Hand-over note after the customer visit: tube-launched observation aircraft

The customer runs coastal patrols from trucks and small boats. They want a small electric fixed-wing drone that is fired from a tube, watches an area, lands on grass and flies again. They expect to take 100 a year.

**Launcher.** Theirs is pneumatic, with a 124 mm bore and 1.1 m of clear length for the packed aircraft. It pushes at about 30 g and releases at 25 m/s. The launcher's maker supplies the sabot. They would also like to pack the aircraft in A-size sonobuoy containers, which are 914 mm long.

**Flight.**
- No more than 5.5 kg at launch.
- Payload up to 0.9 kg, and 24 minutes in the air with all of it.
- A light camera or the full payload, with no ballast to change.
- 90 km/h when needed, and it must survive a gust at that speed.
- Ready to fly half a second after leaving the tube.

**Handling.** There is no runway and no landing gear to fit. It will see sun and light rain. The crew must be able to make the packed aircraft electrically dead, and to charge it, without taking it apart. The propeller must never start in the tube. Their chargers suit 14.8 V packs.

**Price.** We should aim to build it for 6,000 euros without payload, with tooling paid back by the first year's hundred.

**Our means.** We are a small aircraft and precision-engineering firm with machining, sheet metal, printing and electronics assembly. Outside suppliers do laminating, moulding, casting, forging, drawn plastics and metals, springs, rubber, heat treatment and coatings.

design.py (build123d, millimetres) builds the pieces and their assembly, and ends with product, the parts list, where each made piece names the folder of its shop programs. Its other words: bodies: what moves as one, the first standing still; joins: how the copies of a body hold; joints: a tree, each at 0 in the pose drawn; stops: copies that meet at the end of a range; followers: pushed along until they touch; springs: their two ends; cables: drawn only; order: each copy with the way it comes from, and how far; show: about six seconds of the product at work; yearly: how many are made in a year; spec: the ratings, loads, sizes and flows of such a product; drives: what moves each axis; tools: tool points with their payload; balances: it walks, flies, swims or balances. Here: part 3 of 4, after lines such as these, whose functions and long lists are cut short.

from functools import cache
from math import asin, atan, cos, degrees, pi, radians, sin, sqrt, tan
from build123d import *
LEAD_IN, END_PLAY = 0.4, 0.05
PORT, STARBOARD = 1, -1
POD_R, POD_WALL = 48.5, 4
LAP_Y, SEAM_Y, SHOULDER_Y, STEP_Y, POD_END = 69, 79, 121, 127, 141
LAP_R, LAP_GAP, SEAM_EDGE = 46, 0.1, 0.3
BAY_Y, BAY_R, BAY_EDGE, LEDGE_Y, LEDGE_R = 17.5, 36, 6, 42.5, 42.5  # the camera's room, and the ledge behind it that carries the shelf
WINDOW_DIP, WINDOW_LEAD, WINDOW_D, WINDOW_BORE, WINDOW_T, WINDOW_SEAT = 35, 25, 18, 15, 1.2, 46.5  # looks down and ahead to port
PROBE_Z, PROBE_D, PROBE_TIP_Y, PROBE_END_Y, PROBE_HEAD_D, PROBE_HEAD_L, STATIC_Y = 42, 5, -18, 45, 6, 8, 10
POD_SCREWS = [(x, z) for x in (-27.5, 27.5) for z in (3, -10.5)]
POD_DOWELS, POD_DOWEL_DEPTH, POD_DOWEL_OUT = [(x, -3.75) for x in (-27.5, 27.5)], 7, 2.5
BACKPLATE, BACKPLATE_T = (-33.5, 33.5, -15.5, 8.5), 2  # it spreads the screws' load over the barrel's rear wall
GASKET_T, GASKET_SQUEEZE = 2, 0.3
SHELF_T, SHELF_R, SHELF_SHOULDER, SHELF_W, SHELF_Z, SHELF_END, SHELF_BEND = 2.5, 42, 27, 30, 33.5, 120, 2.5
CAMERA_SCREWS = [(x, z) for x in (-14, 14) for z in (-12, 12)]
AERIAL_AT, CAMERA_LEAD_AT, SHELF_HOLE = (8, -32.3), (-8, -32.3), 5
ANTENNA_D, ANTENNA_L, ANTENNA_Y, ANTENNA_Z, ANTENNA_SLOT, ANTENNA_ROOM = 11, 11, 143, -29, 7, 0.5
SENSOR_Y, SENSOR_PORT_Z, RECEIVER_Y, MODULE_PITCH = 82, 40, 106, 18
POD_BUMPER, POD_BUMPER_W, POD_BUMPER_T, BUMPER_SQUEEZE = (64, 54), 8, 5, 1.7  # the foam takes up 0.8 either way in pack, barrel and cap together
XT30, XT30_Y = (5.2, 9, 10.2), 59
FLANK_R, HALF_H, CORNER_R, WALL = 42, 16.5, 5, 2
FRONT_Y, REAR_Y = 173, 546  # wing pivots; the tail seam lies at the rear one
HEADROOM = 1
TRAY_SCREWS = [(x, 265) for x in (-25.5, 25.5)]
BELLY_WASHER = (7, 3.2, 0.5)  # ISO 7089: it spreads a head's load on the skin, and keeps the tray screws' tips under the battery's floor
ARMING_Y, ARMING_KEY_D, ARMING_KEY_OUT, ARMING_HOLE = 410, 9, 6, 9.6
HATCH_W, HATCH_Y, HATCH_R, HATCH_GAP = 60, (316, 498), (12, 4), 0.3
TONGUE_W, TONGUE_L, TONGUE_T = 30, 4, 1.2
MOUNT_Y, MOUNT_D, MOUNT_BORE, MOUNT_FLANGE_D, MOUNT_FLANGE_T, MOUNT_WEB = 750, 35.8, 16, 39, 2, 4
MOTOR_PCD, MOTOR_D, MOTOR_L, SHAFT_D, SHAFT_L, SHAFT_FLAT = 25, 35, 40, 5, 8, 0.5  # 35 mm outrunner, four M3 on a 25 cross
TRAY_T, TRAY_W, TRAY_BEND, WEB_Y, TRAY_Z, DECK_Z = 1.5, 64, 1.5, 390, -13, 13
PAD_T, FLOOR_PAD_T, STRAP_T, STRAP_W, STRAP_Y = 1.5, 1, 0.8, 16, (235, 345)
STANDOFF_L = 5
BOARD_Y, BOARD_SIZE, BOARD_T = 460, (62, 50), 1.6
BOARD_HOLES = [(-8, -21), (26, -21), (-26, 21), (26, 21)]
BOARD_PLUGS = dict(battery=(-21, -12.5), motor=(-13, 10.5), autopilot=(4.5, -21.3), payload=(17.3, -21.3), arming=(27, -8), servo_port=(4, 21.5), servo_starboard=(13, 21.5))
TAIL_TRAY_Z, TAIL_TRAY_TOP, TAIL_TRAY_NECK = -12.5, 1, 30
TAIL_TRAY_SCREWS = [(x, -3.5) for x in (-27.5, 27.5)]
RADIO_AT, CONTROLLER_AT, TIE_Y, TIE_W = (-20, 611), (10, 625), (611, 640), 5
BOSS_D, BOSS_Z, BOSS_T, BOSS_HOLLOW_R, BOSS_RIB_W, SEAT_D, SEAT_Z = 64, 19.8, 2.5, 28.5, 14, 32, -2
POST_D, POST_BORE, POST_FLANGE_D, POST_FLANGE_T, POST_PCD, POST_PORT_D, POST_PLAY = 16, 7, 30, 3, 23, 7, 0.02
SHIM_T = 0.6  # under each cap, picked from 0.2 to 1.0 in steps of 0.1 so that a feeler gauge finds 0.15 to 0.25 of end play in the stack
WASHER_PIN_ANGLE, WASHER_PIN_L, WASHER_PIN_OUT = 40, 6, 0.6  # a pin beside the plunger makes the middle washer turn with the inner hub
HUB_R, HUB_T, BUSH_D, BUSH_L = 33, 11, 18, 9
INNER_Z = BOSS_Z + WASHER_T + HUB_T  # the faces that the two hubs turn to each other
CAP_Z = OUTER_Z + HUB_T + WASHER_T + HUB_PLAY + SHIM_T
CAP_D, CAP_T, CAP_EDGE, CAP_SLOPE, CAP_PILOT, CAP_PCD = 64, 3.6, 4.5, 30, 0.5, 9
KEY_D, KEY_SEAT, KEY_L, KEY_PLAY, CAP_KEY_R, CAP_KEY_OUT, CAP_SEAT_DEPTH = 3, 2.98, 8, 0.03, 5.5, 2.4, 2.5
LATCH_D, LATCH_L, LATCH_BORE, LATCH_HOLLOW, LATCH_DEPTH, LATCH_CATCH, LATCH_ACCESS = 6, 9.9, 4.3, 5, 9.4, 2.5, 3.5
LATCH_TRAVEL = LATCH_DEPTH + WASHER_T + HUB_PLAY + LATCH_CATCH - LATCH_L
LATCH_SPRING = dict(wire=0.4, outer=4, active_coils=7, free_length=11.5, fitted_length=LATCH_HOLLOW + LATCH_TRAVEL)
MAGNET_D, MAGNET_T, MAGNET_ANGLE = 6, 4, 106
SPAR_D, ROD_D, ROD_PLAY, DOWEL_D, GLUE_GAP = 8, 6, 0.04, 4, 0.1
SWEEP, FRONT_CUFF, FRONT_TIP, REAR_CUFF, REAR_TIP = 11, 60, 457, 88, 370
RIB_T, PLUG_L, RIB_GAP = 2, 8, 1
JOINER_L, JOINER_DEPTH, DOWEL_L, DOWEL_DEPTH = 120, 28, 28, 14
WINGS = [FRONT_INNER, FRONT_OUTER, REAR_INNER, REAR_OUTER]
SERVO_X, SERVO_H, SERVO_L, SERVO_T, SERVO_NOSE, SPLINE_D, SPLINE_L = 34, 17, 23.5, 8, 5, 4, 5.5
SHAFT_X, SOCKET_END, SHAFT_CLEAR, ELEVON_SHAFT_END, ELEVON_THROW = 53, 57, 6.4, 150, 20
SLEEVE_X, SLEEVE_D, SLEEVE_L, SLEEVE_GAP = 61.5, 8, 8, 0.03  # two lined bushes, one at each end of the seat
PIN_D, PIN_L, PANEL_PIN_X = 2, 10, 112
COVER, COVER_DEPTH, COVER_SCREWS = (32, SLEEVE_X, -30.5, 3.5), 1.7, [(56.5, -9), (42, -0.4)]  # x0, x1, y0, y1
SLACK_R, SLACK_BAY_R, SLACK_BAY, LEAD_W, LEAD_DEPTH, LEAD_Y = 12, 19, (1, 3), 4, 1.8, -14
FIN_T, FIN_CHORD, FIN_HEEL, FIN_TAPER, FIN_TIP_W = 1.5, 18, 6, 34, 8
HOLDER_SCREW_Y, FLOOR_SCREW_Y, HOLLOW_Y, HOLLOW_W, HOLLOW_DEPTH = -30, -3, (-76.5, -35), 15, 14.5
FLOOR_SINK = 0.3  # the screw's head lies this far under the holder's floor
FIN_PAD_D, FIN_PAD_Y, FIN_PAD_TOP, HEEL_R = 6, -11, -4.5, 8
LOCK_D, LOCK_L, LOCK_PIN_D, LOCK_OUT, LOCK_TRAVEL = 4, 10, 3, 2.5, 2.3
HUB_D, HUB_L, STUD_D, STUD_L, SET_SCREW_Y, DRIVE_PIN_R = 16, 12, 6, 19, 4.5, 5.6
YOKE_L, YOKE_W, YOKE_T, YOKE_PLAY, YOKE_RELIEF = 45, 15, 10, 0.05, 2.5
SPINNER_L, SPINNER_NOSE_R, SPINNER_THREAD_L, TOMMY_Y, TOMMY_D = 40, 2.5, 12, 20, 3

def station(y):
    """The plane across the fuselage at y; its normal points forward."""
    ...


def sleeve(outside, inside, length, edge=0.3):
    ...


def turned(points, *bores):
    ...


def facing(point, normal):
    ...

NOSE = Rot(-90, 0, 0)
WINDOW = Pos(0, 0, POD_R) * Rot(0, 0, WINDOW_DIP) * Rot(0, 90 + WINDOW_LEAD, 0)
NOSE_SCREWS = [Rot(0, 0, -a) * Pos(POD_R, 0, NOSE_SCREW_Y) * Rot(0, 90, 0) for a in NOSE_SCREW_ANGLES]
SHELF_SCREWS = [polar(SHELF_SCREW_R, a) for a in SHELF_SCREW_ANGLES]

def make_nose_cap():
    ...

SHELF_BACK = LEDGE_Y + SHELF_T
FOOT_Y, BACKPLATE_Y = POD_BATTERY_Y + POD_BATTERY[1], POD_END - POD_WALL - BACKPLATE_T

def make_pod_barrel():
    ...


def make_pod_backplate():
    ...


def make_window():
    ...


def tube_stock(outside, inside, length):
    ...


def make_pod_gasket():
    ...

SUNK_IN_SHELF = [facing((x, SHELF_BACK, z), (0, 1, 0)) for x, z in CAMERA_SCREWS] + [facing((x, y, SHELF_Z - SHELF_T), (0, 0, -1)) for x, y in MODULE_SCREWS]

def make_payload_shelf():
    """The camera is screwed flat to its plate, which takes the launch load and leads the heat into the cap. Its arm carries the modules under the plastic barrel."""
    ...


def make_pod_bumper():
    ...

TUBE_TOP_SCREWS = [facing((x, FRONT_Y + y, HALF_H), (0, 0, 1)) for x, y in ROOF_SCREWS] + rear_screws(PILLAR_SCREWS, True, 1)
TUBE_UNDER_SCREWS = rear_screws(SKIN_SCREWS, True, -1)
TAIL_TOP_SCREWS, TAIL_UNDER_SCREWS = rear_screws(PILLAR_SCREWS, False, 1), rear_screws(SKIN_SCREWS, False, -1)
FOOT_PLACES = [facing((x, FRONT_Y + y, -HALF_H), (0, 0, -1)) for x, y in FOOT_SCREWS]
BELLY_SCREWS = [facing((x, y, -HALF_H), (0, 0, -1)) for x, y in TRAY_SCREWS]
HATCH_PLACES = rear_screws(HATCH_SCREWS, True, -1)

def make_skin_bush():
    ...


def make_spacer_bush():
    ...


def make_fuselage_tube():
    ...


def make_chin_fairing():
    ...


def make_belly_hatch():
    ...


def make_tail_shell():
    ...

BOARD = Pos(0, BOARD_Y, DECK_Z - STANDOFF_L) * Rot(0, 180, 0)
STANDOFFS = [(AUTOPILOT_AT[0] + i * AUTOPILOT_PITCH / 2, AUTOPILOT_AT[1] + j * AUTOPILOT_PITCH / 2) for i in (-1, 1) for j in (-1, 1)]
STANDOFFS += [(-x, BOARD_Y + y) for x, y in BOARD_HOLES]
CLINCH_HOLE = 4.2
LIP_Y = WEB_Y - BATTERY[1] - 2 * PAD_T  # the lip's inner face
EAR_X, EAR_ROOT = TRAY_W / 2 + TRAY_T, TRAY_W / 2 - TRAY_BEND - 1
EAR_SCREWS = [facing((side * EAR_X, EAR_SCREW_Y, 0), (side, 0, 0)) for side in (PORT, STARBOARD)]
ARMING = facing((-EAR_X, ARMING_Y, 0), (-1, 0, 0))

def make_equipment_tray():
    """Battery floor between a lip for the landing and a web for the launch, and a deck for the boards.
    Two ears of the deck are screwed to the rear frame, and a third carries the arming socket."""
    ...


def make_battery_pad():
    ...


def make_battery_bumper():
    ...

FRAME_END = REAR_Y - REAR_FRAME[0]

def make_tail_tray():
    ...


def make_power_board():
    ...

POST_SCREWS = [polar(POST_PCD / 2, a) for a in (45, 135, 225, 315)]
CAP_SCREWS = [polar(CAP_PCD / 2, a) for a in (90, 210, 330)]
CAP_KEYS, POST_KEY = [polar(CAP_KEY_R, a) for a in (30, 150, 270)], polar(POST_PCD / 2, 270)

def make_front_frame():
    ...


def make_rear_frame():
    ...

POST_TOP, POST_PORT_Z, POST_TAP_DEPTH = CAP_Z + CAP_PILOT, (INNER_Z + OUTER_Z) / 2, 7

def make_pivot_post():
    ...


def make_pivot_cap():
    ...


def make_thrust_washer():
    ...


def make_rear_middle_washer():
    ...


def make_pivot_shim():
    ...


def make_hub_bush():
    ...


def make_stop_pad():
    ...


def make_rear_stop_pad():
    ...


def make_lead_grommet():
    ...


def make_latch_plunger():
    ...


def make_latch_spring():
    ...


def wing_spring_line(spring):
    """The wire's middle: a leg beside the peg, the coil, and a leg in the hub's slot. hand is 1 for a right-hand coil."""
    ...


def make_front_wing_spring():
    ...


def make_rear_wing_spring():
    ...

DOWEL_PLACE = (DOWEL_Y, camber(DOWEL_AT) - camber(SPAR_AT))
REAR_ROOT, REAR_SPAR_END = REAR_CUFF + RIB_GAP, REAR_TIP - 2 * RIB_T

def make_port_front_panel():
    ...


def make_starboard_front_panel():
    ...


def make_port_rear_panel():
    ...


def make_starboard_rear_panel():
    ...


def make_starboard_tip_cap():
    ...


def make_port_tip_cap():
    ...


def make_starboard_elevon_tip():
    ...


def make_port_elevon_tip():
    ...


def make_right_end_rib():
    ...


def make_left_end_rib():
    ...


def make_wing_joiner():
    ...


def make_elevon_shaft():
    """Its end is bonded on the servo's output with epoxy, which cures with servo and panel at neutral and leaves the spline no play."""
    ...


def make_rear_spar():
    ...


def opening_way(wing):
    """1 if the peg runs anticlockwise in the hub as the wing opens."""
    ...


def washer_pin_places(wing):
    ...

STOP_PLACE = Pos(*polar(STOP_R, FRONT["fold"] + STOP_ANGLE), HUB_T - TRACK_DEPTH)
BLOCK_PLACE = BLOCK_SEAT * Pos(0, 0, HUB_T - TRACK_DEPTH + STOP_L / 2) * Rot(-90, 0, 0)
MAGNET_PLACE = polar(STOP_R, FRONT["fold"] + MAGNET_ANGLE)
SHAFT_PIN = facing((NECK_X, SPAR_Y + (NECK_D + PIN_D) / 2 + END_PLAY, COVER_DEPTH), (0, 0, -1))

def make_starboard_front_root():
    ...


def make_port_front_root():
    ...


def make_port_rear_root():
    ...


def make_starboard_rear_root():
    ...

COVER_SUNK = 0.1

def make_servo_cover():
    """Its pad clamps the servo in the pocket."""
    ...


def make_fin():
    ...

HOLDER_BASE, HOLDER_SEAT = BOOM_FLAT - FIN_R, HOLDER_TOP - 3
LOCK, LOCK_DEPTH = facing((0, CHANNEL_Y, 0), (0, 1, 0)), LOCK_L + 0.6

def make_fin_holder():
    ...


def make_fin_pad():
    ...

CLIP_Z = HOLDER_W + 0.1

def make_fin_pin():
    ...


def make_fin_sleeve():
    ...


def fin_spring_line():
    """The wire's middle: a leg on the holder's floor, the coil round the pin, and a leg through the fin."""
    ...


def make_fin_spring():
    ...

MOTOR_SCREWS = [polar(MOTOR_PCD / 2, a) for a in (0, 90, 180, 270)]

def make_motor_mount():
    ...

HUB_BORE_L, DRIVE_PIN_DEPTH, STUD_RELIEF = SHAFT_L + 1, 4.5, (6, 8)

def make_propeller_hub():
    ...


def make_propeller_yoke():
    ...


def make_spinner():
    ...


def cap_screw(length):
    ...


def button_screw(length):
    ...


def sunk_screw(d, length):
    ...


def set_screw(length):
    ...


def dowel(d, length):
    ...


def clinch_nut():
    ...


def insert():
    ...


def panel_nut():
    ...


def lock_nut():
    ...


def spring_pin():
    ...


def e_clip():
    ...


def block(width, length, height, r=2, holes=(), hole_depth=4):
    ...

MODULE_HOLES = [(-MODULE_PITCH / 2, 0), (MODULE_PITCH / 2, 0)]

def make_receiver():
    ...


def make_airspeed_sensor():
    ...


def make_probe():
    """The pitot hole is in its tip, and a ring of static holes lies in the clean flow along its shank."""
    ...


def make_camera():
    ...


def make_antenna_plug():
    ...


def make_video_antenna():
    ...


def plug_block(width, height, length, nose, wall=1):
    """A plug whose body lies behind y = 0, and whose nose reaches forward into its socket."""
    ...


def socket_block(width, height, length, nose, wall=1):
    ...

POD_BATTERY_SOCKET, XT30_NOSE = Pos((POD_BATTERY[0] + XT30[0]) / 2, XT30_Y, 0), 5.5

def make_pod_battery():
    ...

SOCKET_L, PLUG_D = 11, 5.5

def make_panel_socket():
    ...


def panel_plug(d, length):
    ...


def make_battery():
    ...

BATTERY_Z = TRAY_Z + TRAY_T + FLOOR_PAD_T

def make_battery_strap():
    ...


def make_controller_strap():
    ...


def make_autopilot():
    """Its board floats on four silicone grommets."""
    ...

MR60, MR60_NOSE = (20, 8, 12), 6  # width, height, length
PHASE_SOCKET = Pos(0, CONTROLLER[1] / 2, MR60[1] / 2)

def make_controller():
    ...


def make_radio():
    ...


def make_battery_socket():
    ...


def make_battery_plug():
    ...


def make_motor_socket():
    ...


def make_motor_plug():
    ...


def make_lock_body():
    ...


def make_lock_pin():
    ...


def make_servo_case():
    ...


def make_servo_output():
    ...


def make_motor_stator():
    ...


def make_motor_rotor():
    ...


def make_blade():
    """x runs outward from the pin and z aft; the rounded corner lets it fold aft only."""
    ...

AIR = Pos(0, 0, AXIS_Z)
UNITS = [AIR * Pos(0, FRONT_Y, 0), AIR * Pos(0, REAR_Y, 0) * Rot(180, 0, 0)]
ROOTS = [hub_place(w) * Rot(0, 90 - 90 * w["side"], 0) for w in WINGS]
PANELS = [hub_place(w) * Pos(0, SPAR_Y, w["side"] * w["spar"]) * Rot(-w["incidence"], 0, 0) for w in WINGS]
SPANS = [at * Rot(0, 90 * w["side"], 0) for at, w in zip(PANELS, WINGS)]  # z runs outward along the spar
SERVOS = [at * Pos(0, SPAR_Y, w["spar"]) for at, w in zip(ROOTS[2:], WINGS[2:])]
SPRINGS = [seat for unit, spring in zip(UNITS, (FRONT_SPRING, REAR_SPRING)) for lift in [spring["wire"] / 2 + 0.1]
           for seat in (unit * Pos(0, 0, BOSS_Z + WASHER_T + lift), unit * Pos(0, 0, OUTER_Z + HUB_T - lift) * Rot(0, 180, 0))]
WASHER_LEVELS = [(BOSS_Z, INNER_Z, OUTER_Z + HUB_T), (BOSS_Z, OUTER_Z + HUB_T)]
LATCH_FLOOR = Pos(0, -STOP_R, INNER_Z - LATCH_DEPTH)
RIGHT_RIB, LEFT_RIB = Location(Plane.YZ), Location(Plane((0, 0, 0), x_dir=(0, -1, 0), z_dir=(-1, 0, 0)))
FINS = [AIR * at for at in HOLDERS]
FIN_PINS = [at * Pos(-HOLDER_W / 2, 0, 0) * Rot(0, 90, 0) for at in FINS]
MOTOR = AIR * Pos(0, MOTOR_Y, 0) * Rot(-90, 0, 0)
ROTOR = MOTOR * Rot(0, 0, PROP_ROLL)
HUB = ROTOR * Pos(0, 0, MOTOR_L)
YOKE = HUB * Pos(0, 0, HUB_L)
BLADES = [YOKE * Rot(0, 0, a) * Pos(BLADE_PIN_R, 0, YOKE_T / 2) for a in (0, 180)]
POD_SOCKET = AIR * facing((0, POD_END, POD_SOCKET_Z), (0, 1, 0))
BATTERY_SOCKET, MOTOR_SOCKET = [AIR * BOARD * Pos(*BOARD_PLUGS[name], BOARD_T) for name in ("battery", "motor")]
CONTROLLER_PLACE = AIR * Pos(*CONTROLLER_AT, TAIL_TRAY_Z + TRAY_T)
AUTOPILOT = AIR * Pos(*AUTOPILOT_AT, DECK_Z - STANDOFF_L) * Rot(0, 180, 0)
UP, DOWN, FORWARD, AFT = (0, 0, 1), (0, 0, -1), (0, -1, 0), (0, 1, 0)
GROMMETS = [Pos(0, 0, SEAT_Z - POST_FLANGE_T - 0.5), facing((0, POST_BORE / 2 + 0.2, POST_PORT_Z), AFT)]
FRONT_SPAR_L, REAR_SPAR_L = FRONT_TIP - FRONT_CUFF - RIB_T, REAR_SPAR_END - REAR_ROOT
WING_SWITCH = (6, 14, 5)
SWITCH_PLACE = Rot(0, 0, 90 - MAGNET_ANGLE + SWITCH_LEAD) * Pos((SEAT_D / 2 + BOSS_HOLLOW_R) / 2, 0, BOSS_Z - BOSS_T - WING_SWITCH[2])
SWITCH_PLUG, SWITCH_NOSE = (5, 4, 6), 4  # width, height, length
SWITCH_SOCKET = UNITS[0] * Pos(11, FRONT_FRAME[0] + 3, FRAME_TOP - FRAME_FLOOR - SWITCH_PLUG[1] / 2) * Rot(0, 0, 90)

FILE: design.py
if __name__ == "__main__":
    washer, bush, pad, sunk_m3 = make_thrust_washer(), make_hub_bush(), make_stop_pad(), sunk_screw(3, 6)
    socket, standoff, fin_sleeve, skin_bush = make_panel_socket(), tube_stock(CLINCH_HOLE, 3, STANDOFF_L), make_fin_sleeve(), make_skin_bush()
    assembly = Compound(children=[
        AIR * make_fuselage_tube(),  # Fuselage tube-1
        AIR * make_chin_fairing(),  # Chin fairing-1
        AIR * make_belly_hatch(),  # Belly hatch-1
        AIR * make_tail_shell(),  # Tail shell-1
        *[AIR * at * skin_bush for at in TUBE_UNDER_SCREWS + TAIL_UNDER_SCREWS],  # Skin bush
        *[AIR * at * sunk_m3 for at in TUBE_UNDER_SCREWS + TAIL_UNDER_SCREWS],  # Skin screw
        *[AIR * at * make_spacer_bush() for at in TUBE_TOP_SCREWS + TAIL_TOP_SCREWS],  # Spacer bush
        *[AIR * at * sunk_screw(3, 8) for at in TUBE_TOP_SCREWS + TAIL_TOP_SCREWS],  # Top screw
        *[AIR * at * tube_stock(*BELLY_WASHER) for at in FOOT_PLACES + BELLY_SCREWS],  # Belly washer
        *[AIR * at * Pos(0, 0, BELLY_WASHER[2]) * button_screw(8) for at in FOOT_PLACES],  # Foot screw
        *[AIR * at * button_screw(6) for at in HATCH_PLACES],  # Hatch screw
        AIR * NOSE * make_nose_cap(),  # Nose cap-1
        AIR * make_pod_barrel(),  # Pod barrel-1
        *[AIR * NOSE * at * sunk_m3 for at in NOSE_SCREWS],  # Nose screw
        *[AIR * NOSE * at * Pos(0, 0, LAP_R - POD_R - 2 * LAP_GAP) * insert() for at in NOSE_SCREWS],  # Nose insert
        AIR * NOSE * WINDOW * Pos(0, 0, WINDOW_SEAT) * make_window(),  # Window-1
        AIR * Pos(0, 0, PROBE_Z) * NOSE * make_probe(),  # Probe-1
        AIR * Location(station(POD_END + GASKET_T)) * make_pod_gasket(),  # Pod gasket-1
        AIR * Location(station(BACKPLATE_Y + BACKPLATE_T)) * make_pod_backplate(),  # Pod backplate-1
        AIR * make_payload_shelf(),  # Payload shelf-1
        *[AIR * facing((x, SHELF_BACK, z), AFT) * cap_screw(8) for x, z in SHELF_SCREWS],  # Shelf screw
        AIR * Location(station(SHELF_BACK + POD_BUMPER_T)) * make_pod_bumper(),  # Pod bumper-1
        AIR * make_pod_battery(),  # Pod battery-1
        AIR * POD_BATTERY_SOCKET * plug_block(XT30[0], XT30[2], XT30[1], XT30_NOSE),  # Pod battery plug-1
        *[AIR * facing((x, BACKPLATE_Y, z), FORWARD) * cap_screw(12) for x, z in POD_SCREWS],  # Pod screw
        *[AIR * facing((x, POD_END - POD_DOWEL_OUT, z), AFT) * dowel(KEY_D, KEY_L) for x, z in POD_DOWELS],  # Pod dowel
        POD_SOCKET * socket,  # Pod socket-1
        POD_SOCKET * panel_plug(8, 10),  # Pod plug-1
        AIR * ARMING * socket,  # Arming socket-1
        AIR * ARMING * panel_plug(ARMING_KEY_D, FLANK_R + ARMING_KEY_OUT - EAR_X - 2),  # Arming key-1
        POD_SOCKET * Pos(0, 0, -POD_WALL - BACKPLATE_T - 4) * panel_nut(),  # Socket nut-1
        AIR * ARMING * Pos(0, 0, -TRAY_T - 4) * panel_nut(),  # Socket nut-2
        AIR * NOSE * make_camera(),  # Camera-1
        AIR * Pos(AERIAL_AT[0], LEDGE_Y, AERIAL_AT[1]) * NOSE * make_antenna_plug(),  # Antenna plug-1
        AIR * Pos(0, ANTENNA_Y, ANTENNA_Z) * make_video_antenna(),  # Video antenna-1
        *[AIR * at * sunk_m3 for at in SUNK_IN_SHELF[:4]],  # Camera screw
        AIR * Pos(0, RECEIVER_Y, SHELF_Z) * make_receiver(),  # Satellite receiver-1
        AIR * Pos(0, SENSOR_Y, SHELF_Z) * make_airspeed_sensor(),  # Airspeed sensor-1
        *[AIR * at * sunk_m3 for at in SUNK_IN_SHELF[4:]],  # Module screw
        AIR * make_equipment_tray(),  # Equipment tray-1
        *[AIR * facing((x, y, TRAY_Z), DOWN) * clinch_nut() for x, y in TRAY_SCREWS],  # Tray nut
        *[AIR * at * Pos(0, 0, BELLY_WASHER[2]) * button_screw(5) for at in BELLY_SCREWS],  # Tray screw
        *[AIR * at * button_screw(6) for at in EAR_SCREWS],  # Ear screw
        AIR * Pos(0, 0, TRAY_Z + TRAY_T) * make_battery_pad(),  # Battery pad-1
        *[AIR * Location(station(y)) * make_battery_bumper() for y in (WEB_Y, LIP_Y + PAD_T)],  # Battery bumper
        AIR * Pos(0, WEB_Y - PAD_T, BATTERY_Z) * make_battery(),  # Battery-1
        *[AIR * Pos(0, y, 0) * make_battery_strap() for y in STRAP_Y],  # Battery strap
        *[AIR * facing((x, y, DECK_Z), DOWN) * standoff for x, y in STANDOFFS],  # Standoff
        AUTOPILOT * make_autopilot(),  # Autopilot-1
        *[AIR * facing((x, y, DECK_Z - STANDOFF_L - 3.6), DOWN) * button_screw(8) for x, y in STANDOFFS[:4]],  # Autopilot screw
        AIR * BOARD * make_power_board(),  # Power board-1
        *[AIR * BOARD * Pos(x, y, BOARD_T) * button_screw(6) for x, y in BOARD_HOLES],  # Board screw
        BATTERY_SOCKET * make_battery_socket(),  # Battery socket-1
        BATTERY_SOCKET * make_battery_plug(),  # Battery plug-1
        MOTOR_SOCKET * make_motor_socket(),  # Motor socket-1
        MOTOR_SOCKET * make_motor_plug(),  # Motor plug-1
        AIR * make_tail_tray(),  # Tail tray-1
        *[AIR * facing((x, FRAME_END + TRAY_T, z), AFT) * cap_screw(8) for x, z in TAIL_TRAY_SCREWS],  # Tail tray screw
        AIR * Pos(*RADIO_AT, TAIL_TRAY_Z + TRAY_T) * make_radio(),  # Radio-1
        CONTROLLER_PLACE * make_controller(),  # Motor controller-1
        CONTROLLER_PLACE * PHASE_SOCKET * plug_block(*MR60, MR60_NOSE),  # Phase plug-1
        *[AIR * Pos(CONTROLLER_AT[0], y, 0) * make_controller_strap() for y in TIE_Y],  # Controller strap
        UNITS[0] * make_front_frame(),  # Front frame-1
        UNITS[1] * make_rear_frame(),  # Rear frame-1
        UNITS[0] * SWITCH_PLACE * block(*WING_SWITCH, 1),  # Wing switch-1
        SWITCH_SOCKET * socket_block(*SWITCH_PLUG, SWITCH_NOSE),  # Switch socket-1
        SWITCH_SOCKET * plug_block(*SWITCH_PLUG, SWITCH_NOSE),  # Switch plug-1

        *[unit * make_pivot_post() for unit in UNITS],  # Pivot post
        *[unit * facing((x, y, SEAT_Z - POST_FLANGE_T), DOWN) * cap_screw(10) for unit in UNITS for x, y in POST_SCREWS],  # Post screw
        *[unit * Pos(*POST_KEY, SEAT_Z - POST_FLANGE_T) * dowel(KEY_D, KEY_L) for unit in UNITS],  # Post dowel
        *[unit * Pos(x, y, POST_TOP + CAP_KEY_OUT - KEY_L) * dowel(KEY_D, KEY_L) for unit in UNITS for x, y in CAP_KEYS],  # Cap dowel
        *[UNITS[1] * at * make_lead_grommet() for at in GROMMETS],  # Lead grommet
        *[unit * Pos(0, 0, CAP_Z) * make_pivot_cap() for unit in UNITS],  # Pivot cap
        *[unit * Pos(x, y, CAP_Z + CAP_T) * sunk_screw(3, 8) for unit in UNITS for x, y in CAP_SCREWS],  # Cap screw
        *[unit * Pos(0, 0, z) * washer for unit, levels in zip(UNITS, WASHER_LEVELS) for z in levels],  # Thrust washer
        UNITS[1] * Pos(0, 0, INNER_Z) * make_rear_middle_washer(),  # Rear middle washer-1
        *[unit * Pos(0, 0, CAP_Z - SHIM_T) * make_pivot_shim() for unit in UNITS],  # Pivot shim
        *[at * pin * Pos(0, 0, WASHER_PIN_OUT - WASHER_PIN_L) * dowel(KEY_D, WASHER_PIN_L) for at, w in zip(ROOTS[::2], WINGS[::2]) for pin in washer_pin_places(w)],  # Washer pin
        *[at * STOP_PLACE * pad for at in ROOTS[:2]],  # Stop pad
        *[at * BLOCK_PLACE * make_rear_stop_pad() for at in ROOTS[2:]],  # Rear stop pad
        *[at * make_front_wing_spring() for at in SPRINGS[:2]],  # Front wing spring
        *[at * make_rear_wing_spring() for at in SPRINGS[2:]],  # Rear wing spring
        *[unit * LATCH_FLOOR * Pos(0, 0, LATCH_TRAVEL) * make_latch_plunger() for unit in UNITS],  # Latch plunger
        *[unit * LATCH_FLOOR * make_latch_spring() for unit in UNITS],  # Latch spring
        ROOTS[0] * make_starboard_front_root(),  # Starboard front root-1
        ROOTS[1] * make_port_front_root(),  # Port front root-1
        ROOTS[2] * make_port_rear_root(),  # Port rear root-1
        ROOTS[3] * make_starboard_rear_root(),  # Starboard rear root-1
        *[at * Pos(0, 0, HUB_T - BUSH_L) * bush for at in ROOTS],  # Hub bush
        ROOTS[0] * Pos(*MAGNET_PLACE, HUB_T - MAGNET_T - GLUE_GAP) * turned([(0, 0), (MAGNET_D / 2, 0), (MAGNET_D / 2, MAGNET_T), (0, MAGNET_T)]),  # Magnet-1
        PANELS[0] * make_starboard_front_panel(),  # Starboard front panel-1
        PANELS[1] * make_port_front_panel(),  # Port front panel-1
        PANELS[2] * make_port_rear_panel(),  # Port rear panel-1
        PANELS[3] * make_starboard_rear_panel(),  # Starboard rear panel-1
        PANELS[0] * Pos(-FRONT_TIP, 0, 0) * RIGHT_RIB * Rot(0, SWEEP, 0) * Pos(0, 0, -RIB_T) * make_starboard_tip_cap(),  # Starboard tip cap-1
        PANELS[1] * Pos(FRONT_TIP, 0, 0) * LEFT_RIB * Rot(0, -SWEEP, 0) * Pos(0, 0, -RIB_T) * make_port_tip_cap(),  # Port tip cap-1
        PANELS[2] * Pos(REAR_TIP, 0, 0) * LEFT_RIB * make_port_elevon_tip(),  # Port elevon tip-1
        PANELS[3] * Pos(-REAR_TIP, 0, 0) * RIGHT_RIB * make_starboard_elevon_tip(),  # Starboard elevon tip-1
        PANELS[2] * Pos(REAR_ROOT, 0, 0) * RIGHT_RIB * make_right_end_rib(),  # Right end rib-1
        PANELS[3] * Pos(-REAR_ROOT, 0, 0) * LEFT_RIB * make_left_end_rib(),  # Left end rib-1
        *[at * Pos(0, 0, FRONT_CUFF) * tube_stock(SPAR_D, ROD_D, FRONT_SPAR_L) for at in SPANS[:2]],  # Front spar
        *[at * make_rear_spar() for at in SPANS[2:]],  # Rear spar
        *[at * Pos(0, 0, FRONT_CUFF - JOINER_DEPTH) * make_wing_joiner() for at in SPANS[:2]],  # Wing joiner
        *[at * facing((w["side"] * (FRONT_CUFF - DOWEL_DEPTH), *DOWEL_PLACE), (w["side"], 0, 0)) * dowel(DOWEL_D, DOWEL_L) for at, w in zip(PANELS[:2], WINGS)],  # Incidence dowel
        *[at * make_elevon_shaft() for at in SPANS[2:]],  # Elevon shaft
        *[at * Pos(0, 0, x) * turned(sleeve(SLEEVE_D, ROD_D, SLEEVE_L)) for at in SPANS[2:] for x in (SLEEVE_X, REAR_CUFF - SLEEVE_L)],  # Elevon bush
        *[at * SHAFT_PIN * Pos(0, 0, -PIN_L) * spring_pin() for at in ROOTS[2:]],  # Shaft pin
        *[at * Pos(w["side"] * PANEL_PIN_X, 0, -PIN_L / 2) * spring_pin() for at, w in zip(PANELS[2:], WINGS[2:])],  # Panel pin
        *[at * make_servo_case() for at in SERVOS],  # Servo case
        *[at * make_servo_output() for at in SPANS[2:]],  # Servo output
        *[at * make_servo_cover() for at in ROOTS[2:]],  # Servo cover
        *[at * facing((x, y, COVER_SUNK), DOWN) * sunk_screw(2, 6) for at in ROOTS[2:] for x, y in COVER_SCREWS],  # Cover screw
        *[at * make_fin_holder() for at in FINS],  # Fin holder
        *[at * Pos(0, HOLDER_SCREW_Y, HOLDER_SEAT) * cap_screw(20) for at in FINS],  # Holder screw
        *[at * Pos(0, FLOOR_SCREW_Y, -FIN_HEEL - FLOOR_SINK) * sunk_screw(3, 12) for at in FINS],  # Floor screw
        *[at * Pos(0, FIN_PAD_Y, HOLDER_BASE) * make_fin_pad() for at in FINS],  # Fin pad
        *[at * LOCK * make_lock_body() for at in FINS],  # Fin lock body
        *[at * LOCK * make_lock_pin() for at in FINS],  # Fin lock pin
        *[at * Location(Plane.YZ.offset(-FIN_T / 2)) * make_fin() for at in FINS],  # Fin
        *[at * make_fin_spring() for at in FINS],  # Fin spring
        *[at * Rot(0, way * 90, 0) * Pos(0, 0, FIN_T / 2 + END_PLAY) * fin_sleeve for at in FINS for way in (1, -1)],  # Fin sleeve
        *[at * make_fin_pin() for at in FIN_PINS],  # Fin pin
        *[at * Pos(0, 0, CLIP_Z + 0.02) * Rot(0, 0, -90) * e_clip() for at in FIN_PINS],  # Fin clip
        MOTOR * make_motor_mount(),  # Motor mount-1
        MOTOR * make_motor_stator(),  # Motor stator-1
        *[MOTOR * facing((x, y, -MOUNT_WEB), DOWN) * cap_screw(8) for x, y in MOTOR_SCREWS],  # Motor screw
        ROTOR * make_motor_rotor(),  # Motor rotor-1
        HUB * make_propeller_hub(),  # Propeller hub-1
        *[HUB * facing((way * (r + 5), 0, SET_SCREW_Y), (way, 0, 0)) * set_screw(5) for way, r in ((1, SHAFT_D / 2 - SHAFT_FLAT), (-1, SHAFT_D / 2))],  # Hub set screw
        YOKE * Pos(0, DRIVE_PIN_R, -4) * dowel(PIN_D, 8),  # Drive pin-1
        YOKE * make_propeller_yoke(),  # Propeller yoke-1
        YOKE * Pos(0, 0, YOKE_T) * make_spinner(),  # Spinner-1
        *[at * make_blade() for at in BLADES],  # Blade
        *[at * facing((0, YOKE_W / 2, 0), AFT) * cap_screw(20) for at in BLADES],  # Blade screw
        *[at * facing((0, -YOKE_W / 2, 0), FORWARD) * lock_nut() for at in BLADES],  # Blade nut
    ])


# The product

def spot(place, *point):
    return list((place * Pos(*(point or (0, 0, 0)))).position)


def way(place, *direction):
    return [b - a for a, b in zip(spot(place), spot(place, *direction))]


def copies(name, *numbers):
    return [f"{name}-{n}" for n in numbers]


def made(material, finish, *names, **more):
    return {name: dict(folder=name.lower().replace(" ", "_"), material=material, finish=finish, **more) for name in names}


def standard(bought, *names, finish="stainless steel"):
    return {name: dict(bought=bought, finish=finish) for name in names}


def unit_of(bought, grams, finish="black plastic", material="ABS", **more):
    return dict(bought=bought, grams=grams, finish=finish, material=material, **more)


def tapped(places, z0, z1):
    return [{"male": False, "d": 3, "pitch": 0.5, "from": [x, y, z0], "to": [x, y, z1]} for x, y in places]


def put(names, come_from=None, travel=30, **more):
    return {"put": [names] if isinstance(names, str) else names, **({"from": list(come_from), "travel": travel} if come_from else {}), **more}


def group(name, *steps):
    return {"group": name, "steps": list(steps)}


TAN, BLACK, BLACKENED, STEEL, ALUMINIUM = "#a88c78 paint", "black anodised", "blackened steel", "stainless steel", "aluminium"
WING_NAMES = ["Starboard front", "Port front", "Port rear", "Starboard rear"]
WING_BODIES = [f"{name.lower()} wing" for name in WING_NAMES]
ELEVONS, LATCHES, FRAMES = ["port elevon", "starboard elevon"], ["front latch", "rear latch"], ["Front frame-1", "Rear frame-1"]
ROOT_COPIES, PANEL_COPIES = [f"{name} root-1" for name in WING_NAMES], [f"{name} panel-1" for name in WING_NAMES]
SPRING_COPIES = copies("Front wing spring", 1, 2) + copies("Rear wing spring", 1, 2)
STOP_PADS = copies("Stop pad", 1, 2) + copies("Rear stop pad", 1, 2)
WASHERS = [copies("Thrust washer", 1, 2, 3), ["Thrust washer-4", "Rear middle washer-1", "Thrust washer-5"]]
WASHER_PINS = [copies("Washer pin", 1), copies("Washer pin", 2, 3)]
TIP_CAPS = ["Starboard tip cap-1", "Port tip cap-1"]
ROOT_RIBS, TIP_RIBS = ["Right end rib-1", "Left end rib-1"], ["Port elevon tip-1", "Starboard elevon tip-1"]
SERVO = "wing servo 8 mm, metal gears 300:1, 6.5 V 1 A, 0.5 N m"
OUTRUNNER = "brushless outrunner motor 35 x 40, 900 rpm/V, 14.8 V 650 W, 5 mm shaft on two ball bearings"
PLUNGER = f"spring plunger, smooth body 4 x 10, round-nosed pin 3, stroke {LOCK_TRAVEL}, 1 to 2 N"
CELLS_4S2P = "lithium-ion battery pack 4S2P of 21700 cells, 14.8 V 8.4 Ah 121 Wh, with protection board, balancer and thermistor"
PANEL_THREAD = [{"male": True, "d": 8, "pitch": 1, "from": [0, 0, 0], "to": [0, 0, -SOCKET_L]}]

pieces = {
    **made("PA6-GF30", TAN, "Fuselage tube", *[f"{name} panel" for name in WING_NAMES]),
    **made("ASA", TAN, "Pod barrel", "Chin fairing", "Belly hatch", "Tail shell", "Starboard tip cap", "Port tip cap", "Starboard elevon tip", "Port elevon tip", "Right end rib", "Left end rib"),
    **made("ASA", "black plastic", "Servo cover"),
    **made("aluminium 7075-T6", BLACK, *[f"{name} root" for name in WING_NAMES[:2]], "Pivot post", "Pivot cap", "Fin", "Propeller yoke"),
    **made("PBT-GF30", "black plastic", *[f"{name} root" for name in WING_NAMES[2:]], "Fin holder"),  # a gram saved at the tail saves one or more in the nose
    **made("aluminium 6061-T6", BLACK, "Front frame", "Rear frame", "Motor mount"),
    **made("aluminium 6061-T6", TAN, "Nose cap", "Skin bush", "Spacer bush"),
    **made("aluminium 7075-T6", BLACK, "Propeller hub", threads=[{"male": True, "d": STUD_D, "pitch": 1, "from": [0, 0, HUB_L + STUD_RELIEF[1]], "to": [0, 0, HUB_L + STUD_L]}]),
    **made("aluminium 6061-T6", TAN, "Spinner", threads=[{"male": False, "d": STUD_D, "pitch": 1, "from": [0, 0, 0], "to": [0, 0, SPINNER_THREAD_L]}]),
    **made("aluminium 5052-H32", ALUMINIUM, "Payload shelf", "Pod backplate", "Equipment tray", "Tail tray"),
    **made("aluminium 5052-H32", BLACK, "Pivot shim"),
    **made("stainless steel 303", STEEL, "Latch plunger", "Fin pin"),
    **made("stainless steel 420", STEEL, "Wing joiner", "Elevon shaft"),
    **made("spring steel", BLACKENED, "Front wing spring", "Rear wing spring", "Fin spring"),  # music wire, stress-relieved after winding
    **made("stainless spring steel 301", STEEL, "Latch spring"),
    **made("acetal (POM)", "black plastic", "Hub bush", "Fin sleeve"),
    **made("PTFE", "black plastic", "Thrust washer", "Rear middle washer"),  # their rims carry the wings' root moment, with a friction of 0.05 to 0.08, dry or greased
    **made("rubber EPDM", "black rubber", "Pod gasket", "Lead grommet", "Battery bumper"),
    **made("TPU", "black rubber", "Stop pad", "Rear stop pad"),  # 95 Shore A
    **made("foam", "dark grey foam", "Battery pad", "Pod bumper"),  # closed cells, 40 kPa at 25 % squeeze
    **made("acrylic", "clear", "Window"),
    **made("FR4", "green plastic", "Power board"),
    **made("TPU", "black rubber", "Fin pad"),  # 85 Shore A
    # Every screw has a nylon locking patch; liquid threadlocker would crack the ASA.
    **standard("ISO10642 M3x6", "Skin screw", "Camera screw", "Module screw"), **standard("ISO10642 M3x6", "Nose screw", finish=TAN),
    **standard("ISO10642 M3x8", "Top screw"), **standard("ISO7380 M3x8", "Foot screw"), **standard("ISO7089 M3", "Belly washer", finish=BLACKENED),
    **standard("ISO10642 M3x8", "Cap screw", finish=BLACKENED), **standard("ISO10642 M3x12", "Floor screw"), **standard("ISO10642 M2x6", "Cover screw", finish=BLACKENED),
    **standard("ISO4762 M3x20", "Blade screw", finish=BLACKENED), **standard("ISO10511 M3", "Blade nut", finish=BLACKENED),  # class 12.9; the nut is only run up to the yoke
    **standard("ISO4762 M3x8", "Tail tray screw", "Motor screw", "Shelf screw"), **standard("ISO4762 M3x10", "Post screw"), **standard("ISO4762 M3x12", "Pod screw"),
    **standard("ISO4762 M3x20", "Holder screw"),
    **standard("ISO7380 M3x5", "Tray screw", finish=BLACKENED), **standard("ISO7380 M3x6", "Hatch screw", "Ear screw", "Board screw"), **standard("ISO7380 M3x8", "Autopilot screw"),
    **standard("ISO4026 M3x5", "Hub set screw"), **standard("ISO4035 M8x1", "Socket nut"), **standard("DIN6799 2.3", "Fin clip"),
    **standard("ISO2338 2x8", "Drive pin"), **standard("ISO2338 3x6", "Washer pin"), **standard("ISO2338 3x8", "Pod dowel"), **standard("ISO2338 4x28", "Incidence dowel"),
    **standard("CLINCH M3", "Tray nut"), **standard("STANDOFF M3x5", "Standoff"), **standard("INSERT M3x4", "Nose insert", finish="brass"), **standard("MAGNET 6x4", "Magnet"),
    **dict.fromkeys(("Cap dowel", "Post dowel"), unit_of("hardened dowel pin ISO 8734, 3 x 8", 0.4, STEEL, "steel")),
    **dict.fromkeys(("Shaft pin", "Panel pin"), unit_of("slotted spring pin ISO 8752, 2 x 10", 0.2, STEEL, "stainless steel")),
    "Elevon bush": unit_of("PTFE-lined wrapped bush ISO 3547, 6 x 8 x 8", 1.3, STEEL, "steel"),
    "Fin lock body": unit_of(PLUNGER, 0.4, STEEL, "stainless steel"),
    "Fin lock pin": unit_of(PLUNGER, 0.4, STEEL, "stainless steel"),
    "Probe": unit_of("pitot-static probe 5 x 63 with two hose nipples", 6, STEEL, "stainless steel"),
    "Front spar": unit_of(f"pultruded carbon-fibre tube 8 x 6 x {FRONT_SPAR_L}", 13, material="carbon fibre"),
    "Rear spar": unit_of(f"pultruded carbon-fibre tube 8 x 6 x {REAR_SPAR_L}, cross-drilled", 10, material="carbon fibre"),
    "Blade": unit_of("folding pusher propeller blade 10 x 8 inch, 8 mm root, 3 mm pin", 7, material="PA6-GF30"),
    "Motor stator": unit_of(OUTRUNNER, 95, BLACK, "aluminium", threads=tapped(MOTOR_SCREWS, 0, 6)),
    "Motor rotor": unit_of(OUTRUNNER, 60, BLACKENED, "steel"),
    "Motor controller": unit_of("sensorless motor controller 14.8 V 60 A with heat sink, brake and MR60 socket", 48, "blue paint", "aluminium"),
    "Servo case": unit_of(SERVO, 8, "red paint", "aluminium"),
    "Servo output": unit_of(SERVO, 1, STEEL, "steel"),
    "Battery": unit_of(CELLS_4S2P + ", flat, with a lead for a second pack", 590, "blue plastic"),
    "Pod battery": unit_of(CELLS_4S2P + ", block, with XT30 socket", 590, "blue plastic"),
    "Pod battery plug": unit_of("XT30 keyed plug 30 A", 1.5, "yellow plastic", "PA6"),
    "Battery socket": unit_of("XT60PW board socket 60 A", 5, "yellow plastic", "PA6"),
    "Battery plug": unit_of("XT60 keyed plug 60 A", 4, "yellow plastic", "PA6"),
    "Motor socket": unit_of("XT60PW-F board socket 60 A", 5, "yellow plastic", "PA6"),
    "Motor plug": unit_of("XT60-M keyed plug 60 A", 4, "yellow plastic", "PA6"),
    "Phase plug": unit_of("MR60 keyed plug, 3 poles, 60 A", 4, "yellow plastic", "PA6"),
    "Battery strap": unit_of("hook-and-loop strap 16 mm", 3, material="fabric"),
    "Controller strap": unit_of("cable tie 5 mm", 1, material="PA6"),
    "Autopilot": unit_of("autopilot module 5 V 1.5 W with inertial unit, barometer and silicone grommets, 30.5 mm pattern", 18, "blue plastic"),
    "Radio": unit_of("telemetry and command radio module 5 V 2 W with whip antenna", 16),
    "Satellite receiver": unit_of("satellite receiver module with 18 mm patch antenna 5 V 0.3 W", 14, "white plastic", threads=tapped(MODULE_HOLES, 0, 4.5)),
    "Airspeed sensor": unit_of("differential pressure sensor module 5 V 0.02 W", 7, threads=tapped(MODULE_HOLES, 0, 4.5)),
    "Camera": unit_of("side-looking camera module with 5.8 GHz video transmitter and MMCX socket 9 V 6 W", 190, "dark grey paint", "aluminium", threads=tapped(CAMERA_SCREWS, LEDGE_Y, LEDGE_Y - 6)),
    "Video antenna": unit_of("circularly polarised all-round antenna 5.8 GHz, 11 x 11, with coaxial lead", 1.5),
    "Antenna plug": unit_of("MMCX right-angle coaxial plug, 50 ohm", 0.5, "brass", "brass"),
    "Pod socket": unit_of("M8 keyed panel socket, 12 poles, 30 V 1.5 A", 4, STEEL, "brass", threads=PANEL_THREAD),
    "Pod plug": unit_of("M8 keyed push-pull plug, 12 poles, 30 V 1.5 A", 4),
    "Arming socket": unit_of("M8 keyed panel socket, 6 poles, 30 V 1.5 A, IP67 unmated", 4, "black plastic", "brass", threads=PANEL_THREAD),
    "Arming key": unit_of("push-pull shorting plug, 6 poles, 30 V 1.5 A", 3),
    "Wing switch": unit_of("reed sensor, normally open, 10 to 15 AT, 30 V 0.5 A", 2),
    "Switch socket": unit_of("wire-to-wire socket, 2 poles, 30 V 1 A", 0.2, "white plastic", "PA6"),
    "Switch plug": unit_of("wire-to-wire plug, 2 poles, 30 V 1 A", 0.2, "white plastic", "PA6"),
}

bodies = {"airframe": []}
joints, stops, springs, followers = [], [], [], []
# The nylon profiles are abraded and primed wherever they are bonded.
joins = [[piece, base, "glue"] for piece, base in (
    ("Front frame-1", "Fuselage tube-1"), ("Chin fairing-1", "Fuselage tube-1"), ("Pod gasket-1", "Pod barrel-1"), ("Window-1", "Nose cap-1"), ("Probe-1", "Nose cap-1"),
    ("Video antenna-1", "Pod barrel-1"),
    ("Pod bumper-1", "Payload shelf-1"), ("Battery pad-1", "Equipment tray-1"), ("Battery bumper-1", "Equipment tray-1"), ("Battery bumper-2", "Equipment tray-1"),
    ("Wing switch-1", "Front frame-1"), ("Switch socket-1", "Front frame-1"), ("Magnet-1", ROOT_COPIES[0]), ("Lead grommet-1", "Pivot post-2"), ("Lead grommet-2", "Pivot post-2"))]
joins += [[copy, "Fuselage tube-1", "glue"] for copy in copies("Skin bush", 1, 2) + copies("Spacer bush", 1, 2, 3, 4)]
joins += [[copy, "Tail shell-1", "glue"] for copy in copies("Skin bush", 3, 4) + copies("Spacer bush", 5, 6)]
joins += [["Radio-1", "Tail tray-1", "glue"]]  # it sits on double-sided foam tape and peels off
joins += [["Battery socket-1", "Power board-1", "solder"], ["Motor socket-1", "Power board-1", "solder"], ["Drive pin-1", "Propeller hub-1", "press"]]
# The plugs are pushed in and pulled out by hand; their latches or contact springs hold them
joins += [[plug, socket_, "press"] for plug, socket_ in (
    ("Pod plug-1", "Pod socket-1"), ("Arming key-1", "Arming socket-1"), ("Battery plug-1", "Battery socket-1"), ("Motor plug-1", "Motor socket-1"),
    ("Phase plug-1", "Motor controller-1"), ("Pod battery plug-1", "Pod battery-1"), ("Switch plug-1", "Switch socket-1"), ("Antenna plug-1", "Camera-1"))]
joins += [[copy, "Pod barrel-1", "press"] for copy in copies("Nose insert", 1, 2, 3)]  # knurled, and set with heat
joins += [[copy, "Equipment tray-1", "press"] for copy in copies("Tray nut", 1, 2) + copies("Standoff", *range(1, 9))]  # self-clinching
joins += [[copy, "Front frame-1", "press"] for copy in copies("Pod dowel", 1, 2)]
joins += [[f"Post dowel-{u + 1}", frame, "press"] for u, frame in enumerate(FRAMES)] + [[f"Cap dowel-{k + 1}", f"Pivot post-{k // 3 + 1}", "press"] for k in range(6)]
# The battery's straps close by hook and loop, and the controller's are cable ties
joins += [[strap_, held, "tie"] for strap_ in copies("Battery strap", 1, 2) for held in ("Battery-1", "Equipment tray-1")]
joins += [[strap_, held, "tie"] for strap_ in copies("Controller strap", 1, 2) for held in ("Motor controller-1", "Tail tray-1")]

for k, wing in enumerate(WINGS):
    n, u, body_, root, panel = k + 1, k // 2, WING_BODIES[k], ROOT_COPIES[k], PANEL_COPIES[k]
    fold, line = f"{WING_NAMES[k].lower()} fold", wing_spring_line(wing)
    peg_ = FRAMES[u] if wing["inner"] else f"Pivot cap-{u + 1}"
    bodies[body_] = [root, f"Hub bush-{n}", STOP_PADS[k]] + ([WASHERS[u][1], *WASHER_PINS[u], f"Latch spring-{u + 1}"] if wing["inner"] else [])
    joints.append({"name": fold, "type": "hinge", "on": "airframe", "moves": body_, "at": spot(ROOTS[k], 0, 0, HUB_T / 2), "axis": way(ROOTS[k], 0, 0, opening_way(wing)),
                   "range": [0, abs(wing["fold"])], "after": {LATCHES[u]: LATCH_TRAVEL}})
    stops += [{"joint": fold, "at": at, "between": [piece, peg_]} for at, piece in ((0, STOP_PADS[k]), (abs(wing["fold"]), root))]
    springs.append({"copy": SPRING_COPIES[k], "from": ["airframe", spot(SPRINGS[k], *line[0])], "to": [body_, spot(SPRINGS[k], *line[-1])]})
    joins += [[f"Hub bush-{n}", root, "press"], [STOP_PADS[k], root, "glue"]]
    if wing["inner"]:
        bodies[LATCHES[u]] = [f"Latch plunger-{u + 1}"]
        joins += [[pin_, root, "press"] for pin_ in WASHER_PINS[u]]
        joints.append({"name": LATCHES[u], "type": "slide", "on": body_, "moves": LATCHES[u], "at": spot(UNITS[u] * LATCH_FLOOR, 0, 0, LATCH_L / 2), "axis": way(UNITS[u], *DOWN), "range": [0, LATCH_TRAVEL]})
        stops += [{"joint": LATCHES[u], "at": at, "between": [f"Latch plunger-{u + 1}", other]} for at, other in ((0, ROOT_COPIES[k + 1]), (LATCH_TRAVEL, root))]
        springs.append({"copy": f"Latch spring-{u + 1}", "from": [body_, spot(UNITS[u] * LATCH_FLOOR)], "to": [LATCHES[u], spot(UNITS[u] * LATCH_FLOOR, 0, 0, LATCH_SPRING["fitted_length"])]})
    if u == 0:
        bodies[body_] += [panel, TIP_CAPS[k], f"Front spar-{n}", f"Wing joiner-{n}", f"Incidence dowel-{n}"] + (["Magnet-1"] if wing["inner"] else [])
        joins += [[f"Wing joiner-{n}", root, "glue"], [f"Incidence dowel-{n}", root, "press"], [f"Wing joiner-{n}", f"Front spar-{n}", "glue"],
                  [f"Front spar-{n}", panel, "glue"], [f"Incidence dowel-{n}", panel, "glue"], [TIP_CAPS[k], panel, "glue"]]
    else:
        e, elevon = k - 1, ELEVONS[k - 2]
        shaft, spar, bushes = f"Elevon shaft-{e}", f"Rear spar-{e}", copies("Elevon bush", 2 * e - 1, 2 * e)
        bodies[body_] += [*bushes, f"Shaft pin-{e}", f"Servo case-{e}", f"Servo cover-{e}", *copies("Cover screw", 2 * e - 1, 2 * e)]
        bodies[elevon] = [panel, ROOT_RIBS[e - 1], TIP_RIBS[e - 1], spar, shaft, f"Panel pin-{e}", f"Servo output-{e}"]
        joints.append({"name": elevon, "type": "hinge", "on": body_, "moves": elevon, "at": spot(SPANS[k], 0, 0, (SLEEVE_X + REAR_CUFF) / 2), "axis": [1, 0, 0], "range": [-ELEVON_THROW, ELEVON_THROW]})
        joins += [[bush_, root, "glue"] for bush_ in bushes] + [[f"Shaft pin-{e}", root, "press"], [f"Panel pin-{e}", shaft, "press"]]
        joins += [[shaft, f"Servo output-{e}", "glue"], [shaft, spar, "glue"], [spar, panel, "glue"], [ROOT_RIBS[e - 1], panel, "glue"], [TIP_RIBS[e - 1], panel, "glue"]]

FIN_LOCKS = [f"fin {n} lock" for n in (1, 2, 3, 4)]
for n, (at, lock) in enumerate(zip(FINS, FIN_LOCKS), 1):
    bodies[f"fin {n}"], bodies[lock] = [f"Fin-{n}"], [f"Fin lock pin-{n}"]
    joints.append({"name": f"fin {n} fold", "type": "hinge", "on": "airframe", "moves": f"fin {n}", "at": spot(at), "axis": way(at, -1, 0, 0), "range": [0, 90]})
    joints.append({"name": lock, "type": "slide", "on": "airframe", "moves": lock, "at": spot(at * LOCK), "axis": FORWARD, "range": [0, LOCK_TRAVEL]})
    stops += [{"joint": f"fin {n} fold", "at": angle, "between": [f"Fin-{n}", f"{piece}-{n}"]} for angle, piece in ((0, "Fin pad"), (90, "Fin holder"))]
    stops += [{"joint": lock, "at": end, "between": [f"Fin lock pin-{n}", f"Fin lock body-{n}"]} for end in (0, LOCK_TRAVEL)]
    followers.append({"joint": lock, "between": [f"Fin lock pin-{n}", f"Fin-{n}"], "toward": -1})
    springs.append({"copy": f"Fin spring-{n}", "from": ["airframe", spot(at, *fin_spring_line()[0])], "to": [f"fin {n}", spot(at, *fin_spring_line()[-1])]})
    joins += [[f"{piece}-{n}", f"Fin holder-{n}", "glue"] for piece in ("Fin lock body", "Fin pad")]

bodies["propeller"] = ["Motor rotor-1", "Propeller hub-1", "Drive pin-1", "Propeller yoke-1", "Spinner-1", *copies("Hub set screw", 1, 2), *copies("Blade screw", 1, 2), *copies("Blade nut", 1, 2)]
joints.append({"name": "propeller", "type": "hinge", "on": "airframe", "moves": "propeller", "at": spot(MOTOR, 0, 0, MOTOR_L / 2), "axis": AFT})
for n, at in enumerate(BLADES, 1):
    bodies[f"blade {n}"] = [f"Blade-{n}"]
    joints.append({"name": f"blade {n} fold", "type": "hinge", "on": "propeller", "moves": f"blade {n}", "at": spot(at), "axis": way(at, 0, -1, 0), "range": [0, 90], "holds_by": "load"})
    stops += [{"joint": f"blade {n} fold", "at": angle, "between": [f"Blade-{n}", "Propeller yoke-1"]} for angle in (0, 90)]


def root_steps(k):
    """A root fitting with all that is put on it before it goes on the post."""
    n, e, u, top, face, tip = k + 1, k - 1, k // 2 + 1, way(ROOTS[k], *UP), way(ROOTS[k], *DOWN), way(SPANS[k], *UP)
    root_end = [-v for v in tip]
    steps = [put(ROOT_COPIES[k]), put(f"Hub bush-{n}", top), put(STOP_PADS[k], top)] + ([put("Magnet-1", top)] if k == 0 else [])
    if WINGS[k]["inner"]:
        steps += [put(WASHER_PINS[u - 1], face), put(f"Latch spring-{u}", face), put(f"Latch plunger-{u}", face)]
    if k < 2:
        steps += [put([f"Wing joiner-{n}", f"Incidence dowel-{n}"], tip, 40),
                  group(f"panel {n}", put(PANEL_COPIES[k]), put(f"Front spar-{n}", tip, 420), put(TIP_CAPS[k], tip)), put(f"@panel {n}", tip, 110)]
    else:
        steps += [put(f"Elevon bush-{2 * e - 1}", tip, 40), put(f"Elevon bush-{2 * e}", tip), put([f"Servo case-{e}", f"Servo output-{e}"], face),
                  group(f"panel {n}", put(PANEL_COPIES[k]), put(f"Rear spar-{e}", tip, 300), put(TIP_RIBS[e - 1], tip), put(ROOT_RIBS[e - 1], root_end),
                        put(f"Elevon shaft-{e}", root_end, 100), put(f"Panel pin-{e}", way(PANELS[k], *UP))),
                  put(f"@panel {n}", tip, 45), put(f"Shaft pin-{e}", face), put(f"Servo cover-{e}", face), put(copies("Cover screw", 2 * e - 1, 2 * e), face)]
    return group(WING_BODIES[k], *steps, put(SPRING_COPIES[k], top))


def post_steps(u):
    n, out, inward = u + 1, way(UNITS[u], *UP), way(UNITS[u], *DOWN)
    grommets = [put("Lead grommet-1", inward), put("Lead grommet-2", FORWARD, 12)] if u else []
    return [put(FRAMES[u]), put(f"Post dowel-{n}", inward), put(f"Pivot post-{n}", inward, 70), put(copies("Post screw", *range(4 * u + 1, 4 * u + 5)), inward), *grommets,
            put(copies("Cap dowel", *range(3 * u + 1, 3 * u + 4)), out)]


def stack_steps(u):
    """At the rear, each servo's plug goes into the post's port while its hub is still held above the port."""
    n, k, out = u + 1, 2 * u, way(UNITS[u], *UP)
    return [put(WASHERS[u][0], out, 40), root_steps(k), put(f"@{WING_BODIES[k]}", out, 40), put(WASHERS[u][1], out), root_steps(k + 1), put(f"@{WING_BODIES[k + 1]}", out),
            put(WASHERS[u][2], out), put(f"Pivot shim-{n}", out), put(f"Pivot cap-{n}", out), put(copies("Cap screw", *range(3 * u + 1, 3 * u + 4)), out)]


def fin_steps(n):
    at = FINS[n - 1]
    out, along, back = way(at, *UP), way(at, 1, 0, 0), way(at, -1, 0, 0)
    return [group(f"holder {n}", put(f"Fin holder-{n}"), put(f"Fin pad-{n}", out), put([f"Fin lock body-{n}", f"Fin lock pin-{n}"], AFT, 40)), put(f"@holder {n}", out),
            put([f"Holder screw-{n}", f"Floor screw-{n}"], out), put(f"Fin sleeve-{2 * n}", out),
            group(f"sprung fin {n}", put(f"Fin-{n}"), put(f"Fin spring-{n}", along), put(f"Fin sleeve-{2 * n - 1}", along)), put(f"@sprung fin {n}", AFT),
            put(f"Fin pin-{n}", back), put(f"Fin clip-{n}", AFT, 12)]


def top_steps(*numbers):
    return [put(copies("Spacer bush", *numbers), UP), put(copies("Top screw", *numbers), UP)]


# The front frame slides in lifted, and is lowered on the glue under its feet. A bead of sealant, which isn't drawn, closes the headroom round its boss
# The sled's leads for the pod and the wing switch lie under the battery's straps, and a cord draws their plugs to the fuselage's mouth as it slides in.
order = [
    put("Fuselage tube-1"), put(copies("Skin bush", 1, 2), DOWN),
    group("front unit", *post_steps(0), put(["Wing switch-1", "Switch socket-1"], DOWN), put(copies("Pod dowel", 1, 2), FORWARD)), put("@front unit", path=[[0, 0, HEADROOM / 2], [0, -90, 0]]),
    put(copies("Belly washer", 1, 2), DOWN), put(copies("Foot screw", 1, 2), DOWN), *top_steps(1, 2), put("Chin fairing-1", DOWN), *stack_steps(0),
    group("sled", *post_steps(1), *stack_steps(1), put("Tail tray-1", AFT), put(copies("Tail tray screw", 1, 2), AFT), put("Radio-1", UP), put("Motor controller-1", UP),
          put(copies("Controller strap", 1, 2), in_place="tied"),
          group("tray", put("Equipment tray-1"), put(copies("Tray nut", 1, 2), DOWN), put(copies("Standoff", *range(1, 9)), UP),
                put("Arming socket-1", (-1, 0, 0)), put("Socket nut-2", (1, 0, 0), 15),
                group("board", put("Power board-1"), put(["Battery socket-1", "Motor socket-1"], DOWN)), put("@board", DOWN), put(copies("Board screw", 1, 2, 3, 4), DOWN),
                put("Autopilot-1", path=[[3, 0, 0], [0, 0, -30]]), put(copies("Autopilot screw", 1, 2, 3, 4), DOWN), put("Battery pad-1", UP), put(copies("Battery bumper", 1, 2), UP), put("Battery-1", UP, 40),
                put(copies("Battery strap", 1, 2), in_place="tied"), put("Battery plug-1", path=[[0, -9, 0], [0, 0, -30]])),
          put("@tray", FORWARD), put("Ear screw-1", (1, 0, 0)), put("Ear screw-2", (-1, 0, 0)), put("Motor plug-1", path=[[0, 11, 0], [0, 0, 30]])),
    put("@sled", AFT, 360), put(copies("Belly washer", 3, 4), DOWN), put(copies("Tray screw", 1, 2), DOWN), put(copies("Skin screw", 1, 2), DOWN, 40), *top_steps(3, 4),
    group("tail", put("Tail shell-1"), put(copies("Skin bush", 3, 4), DOWN),
          group("motor", put("Motor mount-1"), put(["Motor stator-1", "Motor rotor-1"], AFT), put(copies("Motor screw", 1, 2, 3, 4), FORWARD, 60)), put("@motor", AFT, 60),
          *[step for n in (1, 2, 3, 4) for step in fin_steps(n)]),
    put("Phase plug-1", AFT), put("@tail", AFT, 160), put(copies("Skin screw", 3, 4), DOWN, 40), *top_steps(5, 6),
    put("Switch plug-1", path=[[-SWITCH_NOSE - 1, 0, 0], [0, -30, 0]]),
    group("pod", put("Pod barrel-1"), *[put(f"Nose insert-{n}", way(NOSE * at, *UP), 10) for n, at in enumerate(NOSE_SCREWS, 1)], put("Video antenna-1", AFT), put("Pod gasket-1", AFT),
          put("Pod backplate-1", FORWARD, 80), put("Pod socket-1", AFT), put("Socket nut-1", FORWARD, 80), put("Pod plug-1", AFT)),
    put("@pod", FORWARD, 40), put(copies("Pod screw", 1, 2, 3, 4), FORWARD, 90),
    put("Pod battery-1", FORWARD, 70), put("Pod battery plug-1", path=[[0, XT30_NOSE + 1, 0], [0, 0, 12], [0, -60, 0]]),
    group("nose", put("Nose cap-1"), put("Window-1", way(NOSE * WINDOW, *UP)), put("Probe-1", FORWARD, 60),
          group("payload", put("Payload shelf-1"), put("Camera-1", FORWARD, 90), put(copies("Camera screw", 1, 2, 3, 4), AFT), put("Pod bumper-1", AFT, 90), put("Antenna plug-1", AFT),
                put(["Satellite receiver-1", "Airspeed sensor-1"], UP), put(copies("Module screw", 1, 2, 3, 4), DOWN)),
          put("@payload", AFT, 70), put(copies("Shelf screw", 1, 2, 3), AFT, 50)),
    put("@nose", FORWARD, 90), *[put(f"Nose screw-{n}", way(NOSE * at, *UP), 10) for n, at in enumerate(NOSE_SCREWS, 1)],
    put("Belly hatch-1", turn={"at": spot(AIR, 0, HATCH_Y[0], WALL - HALF_H), "axis": [1, 0, 0], "angle": -3}, path=[[0, TONGUE_L + 0.5, 0], [0, 0, -30]]), put(copies("Hatch screw", 1, 2), DOWN),
    put("Propeller hub-1", AFT), put("Hub set screw-1", way(HUB, 1, 0, 0)), put("Hub set screw-2", way(HUB, -1, 0, 0)), put("Drive pin-1", AFT),
    group("yoke", put("Propeller yoke-1"), *[step for n, at in enumerate(BLADES, 1) for step in
                                           (put(f"Blade-{n}", way(at, 1, 0, 0)), put(f"Blade screw-{n}", way(at, 0, 1, 0)), put(f"Blade nut-{n}", way(at, 0, -1, 0)))]),
    put("@yoke", AFT), put("Spinner-1", AFT), put("Arming key-1", (-1, 0, 0)),
]


def cable(d, colour, first, last, *points, body="airframe", on_body=0):
    """A lead through points of the aircraft; it leaves along first, arrives along last, and its last on_body points move with body."""
    at = [Vector(p) for p in points]
    ways = [Vector(first), *[(b - a).normalized() + (c - b).normalized() for a, b, c in zip(at, at[1:], at[2:])], Vector(last)]
    return {"d": d, "finish": f"{colour} rubber",
            "through": [[body if k >= len(at) - on_body else "airframe", spot(AIR, *p), list(w.normalized())] for k, (p, w) in enumerate(zip(at, ways))]}

def board_plug(name, height=0):
    return tuple(spot(BOARD, *BOARD_PLUGS[name], BOARD_T + height))


def servo_lead(side, name, z, *approach):
    """From the board over the rear post, down its bore, out of its port, through the slack bay and along the channel in the hub."""
    x, y = side * 1.2, REAR_Y + LEAD_Y
    return cable(1.6, "orange", DOWN, (side, 0, 0), board_plug(name), board_plug(name, 5), *approach, (x, REAR_Y - 6, 11.5), (x, REAR_Y, 6), (x, REAR_Y, -10), (x, REAR_Y, z + 4.5),
                 (side * 0.6, REAR_Y - 4.6, z), (side * 1.2, REAR_Y - 7.8, z), (side * 3.6, REAR_Y - 12, z), (side * 9, y, z), (side * 16, y, z), (side * 24, y, z), (side * SERVO_X, y, z),
                 body=WING_BODIES[2 if side == PORT else 3], on_body=3)
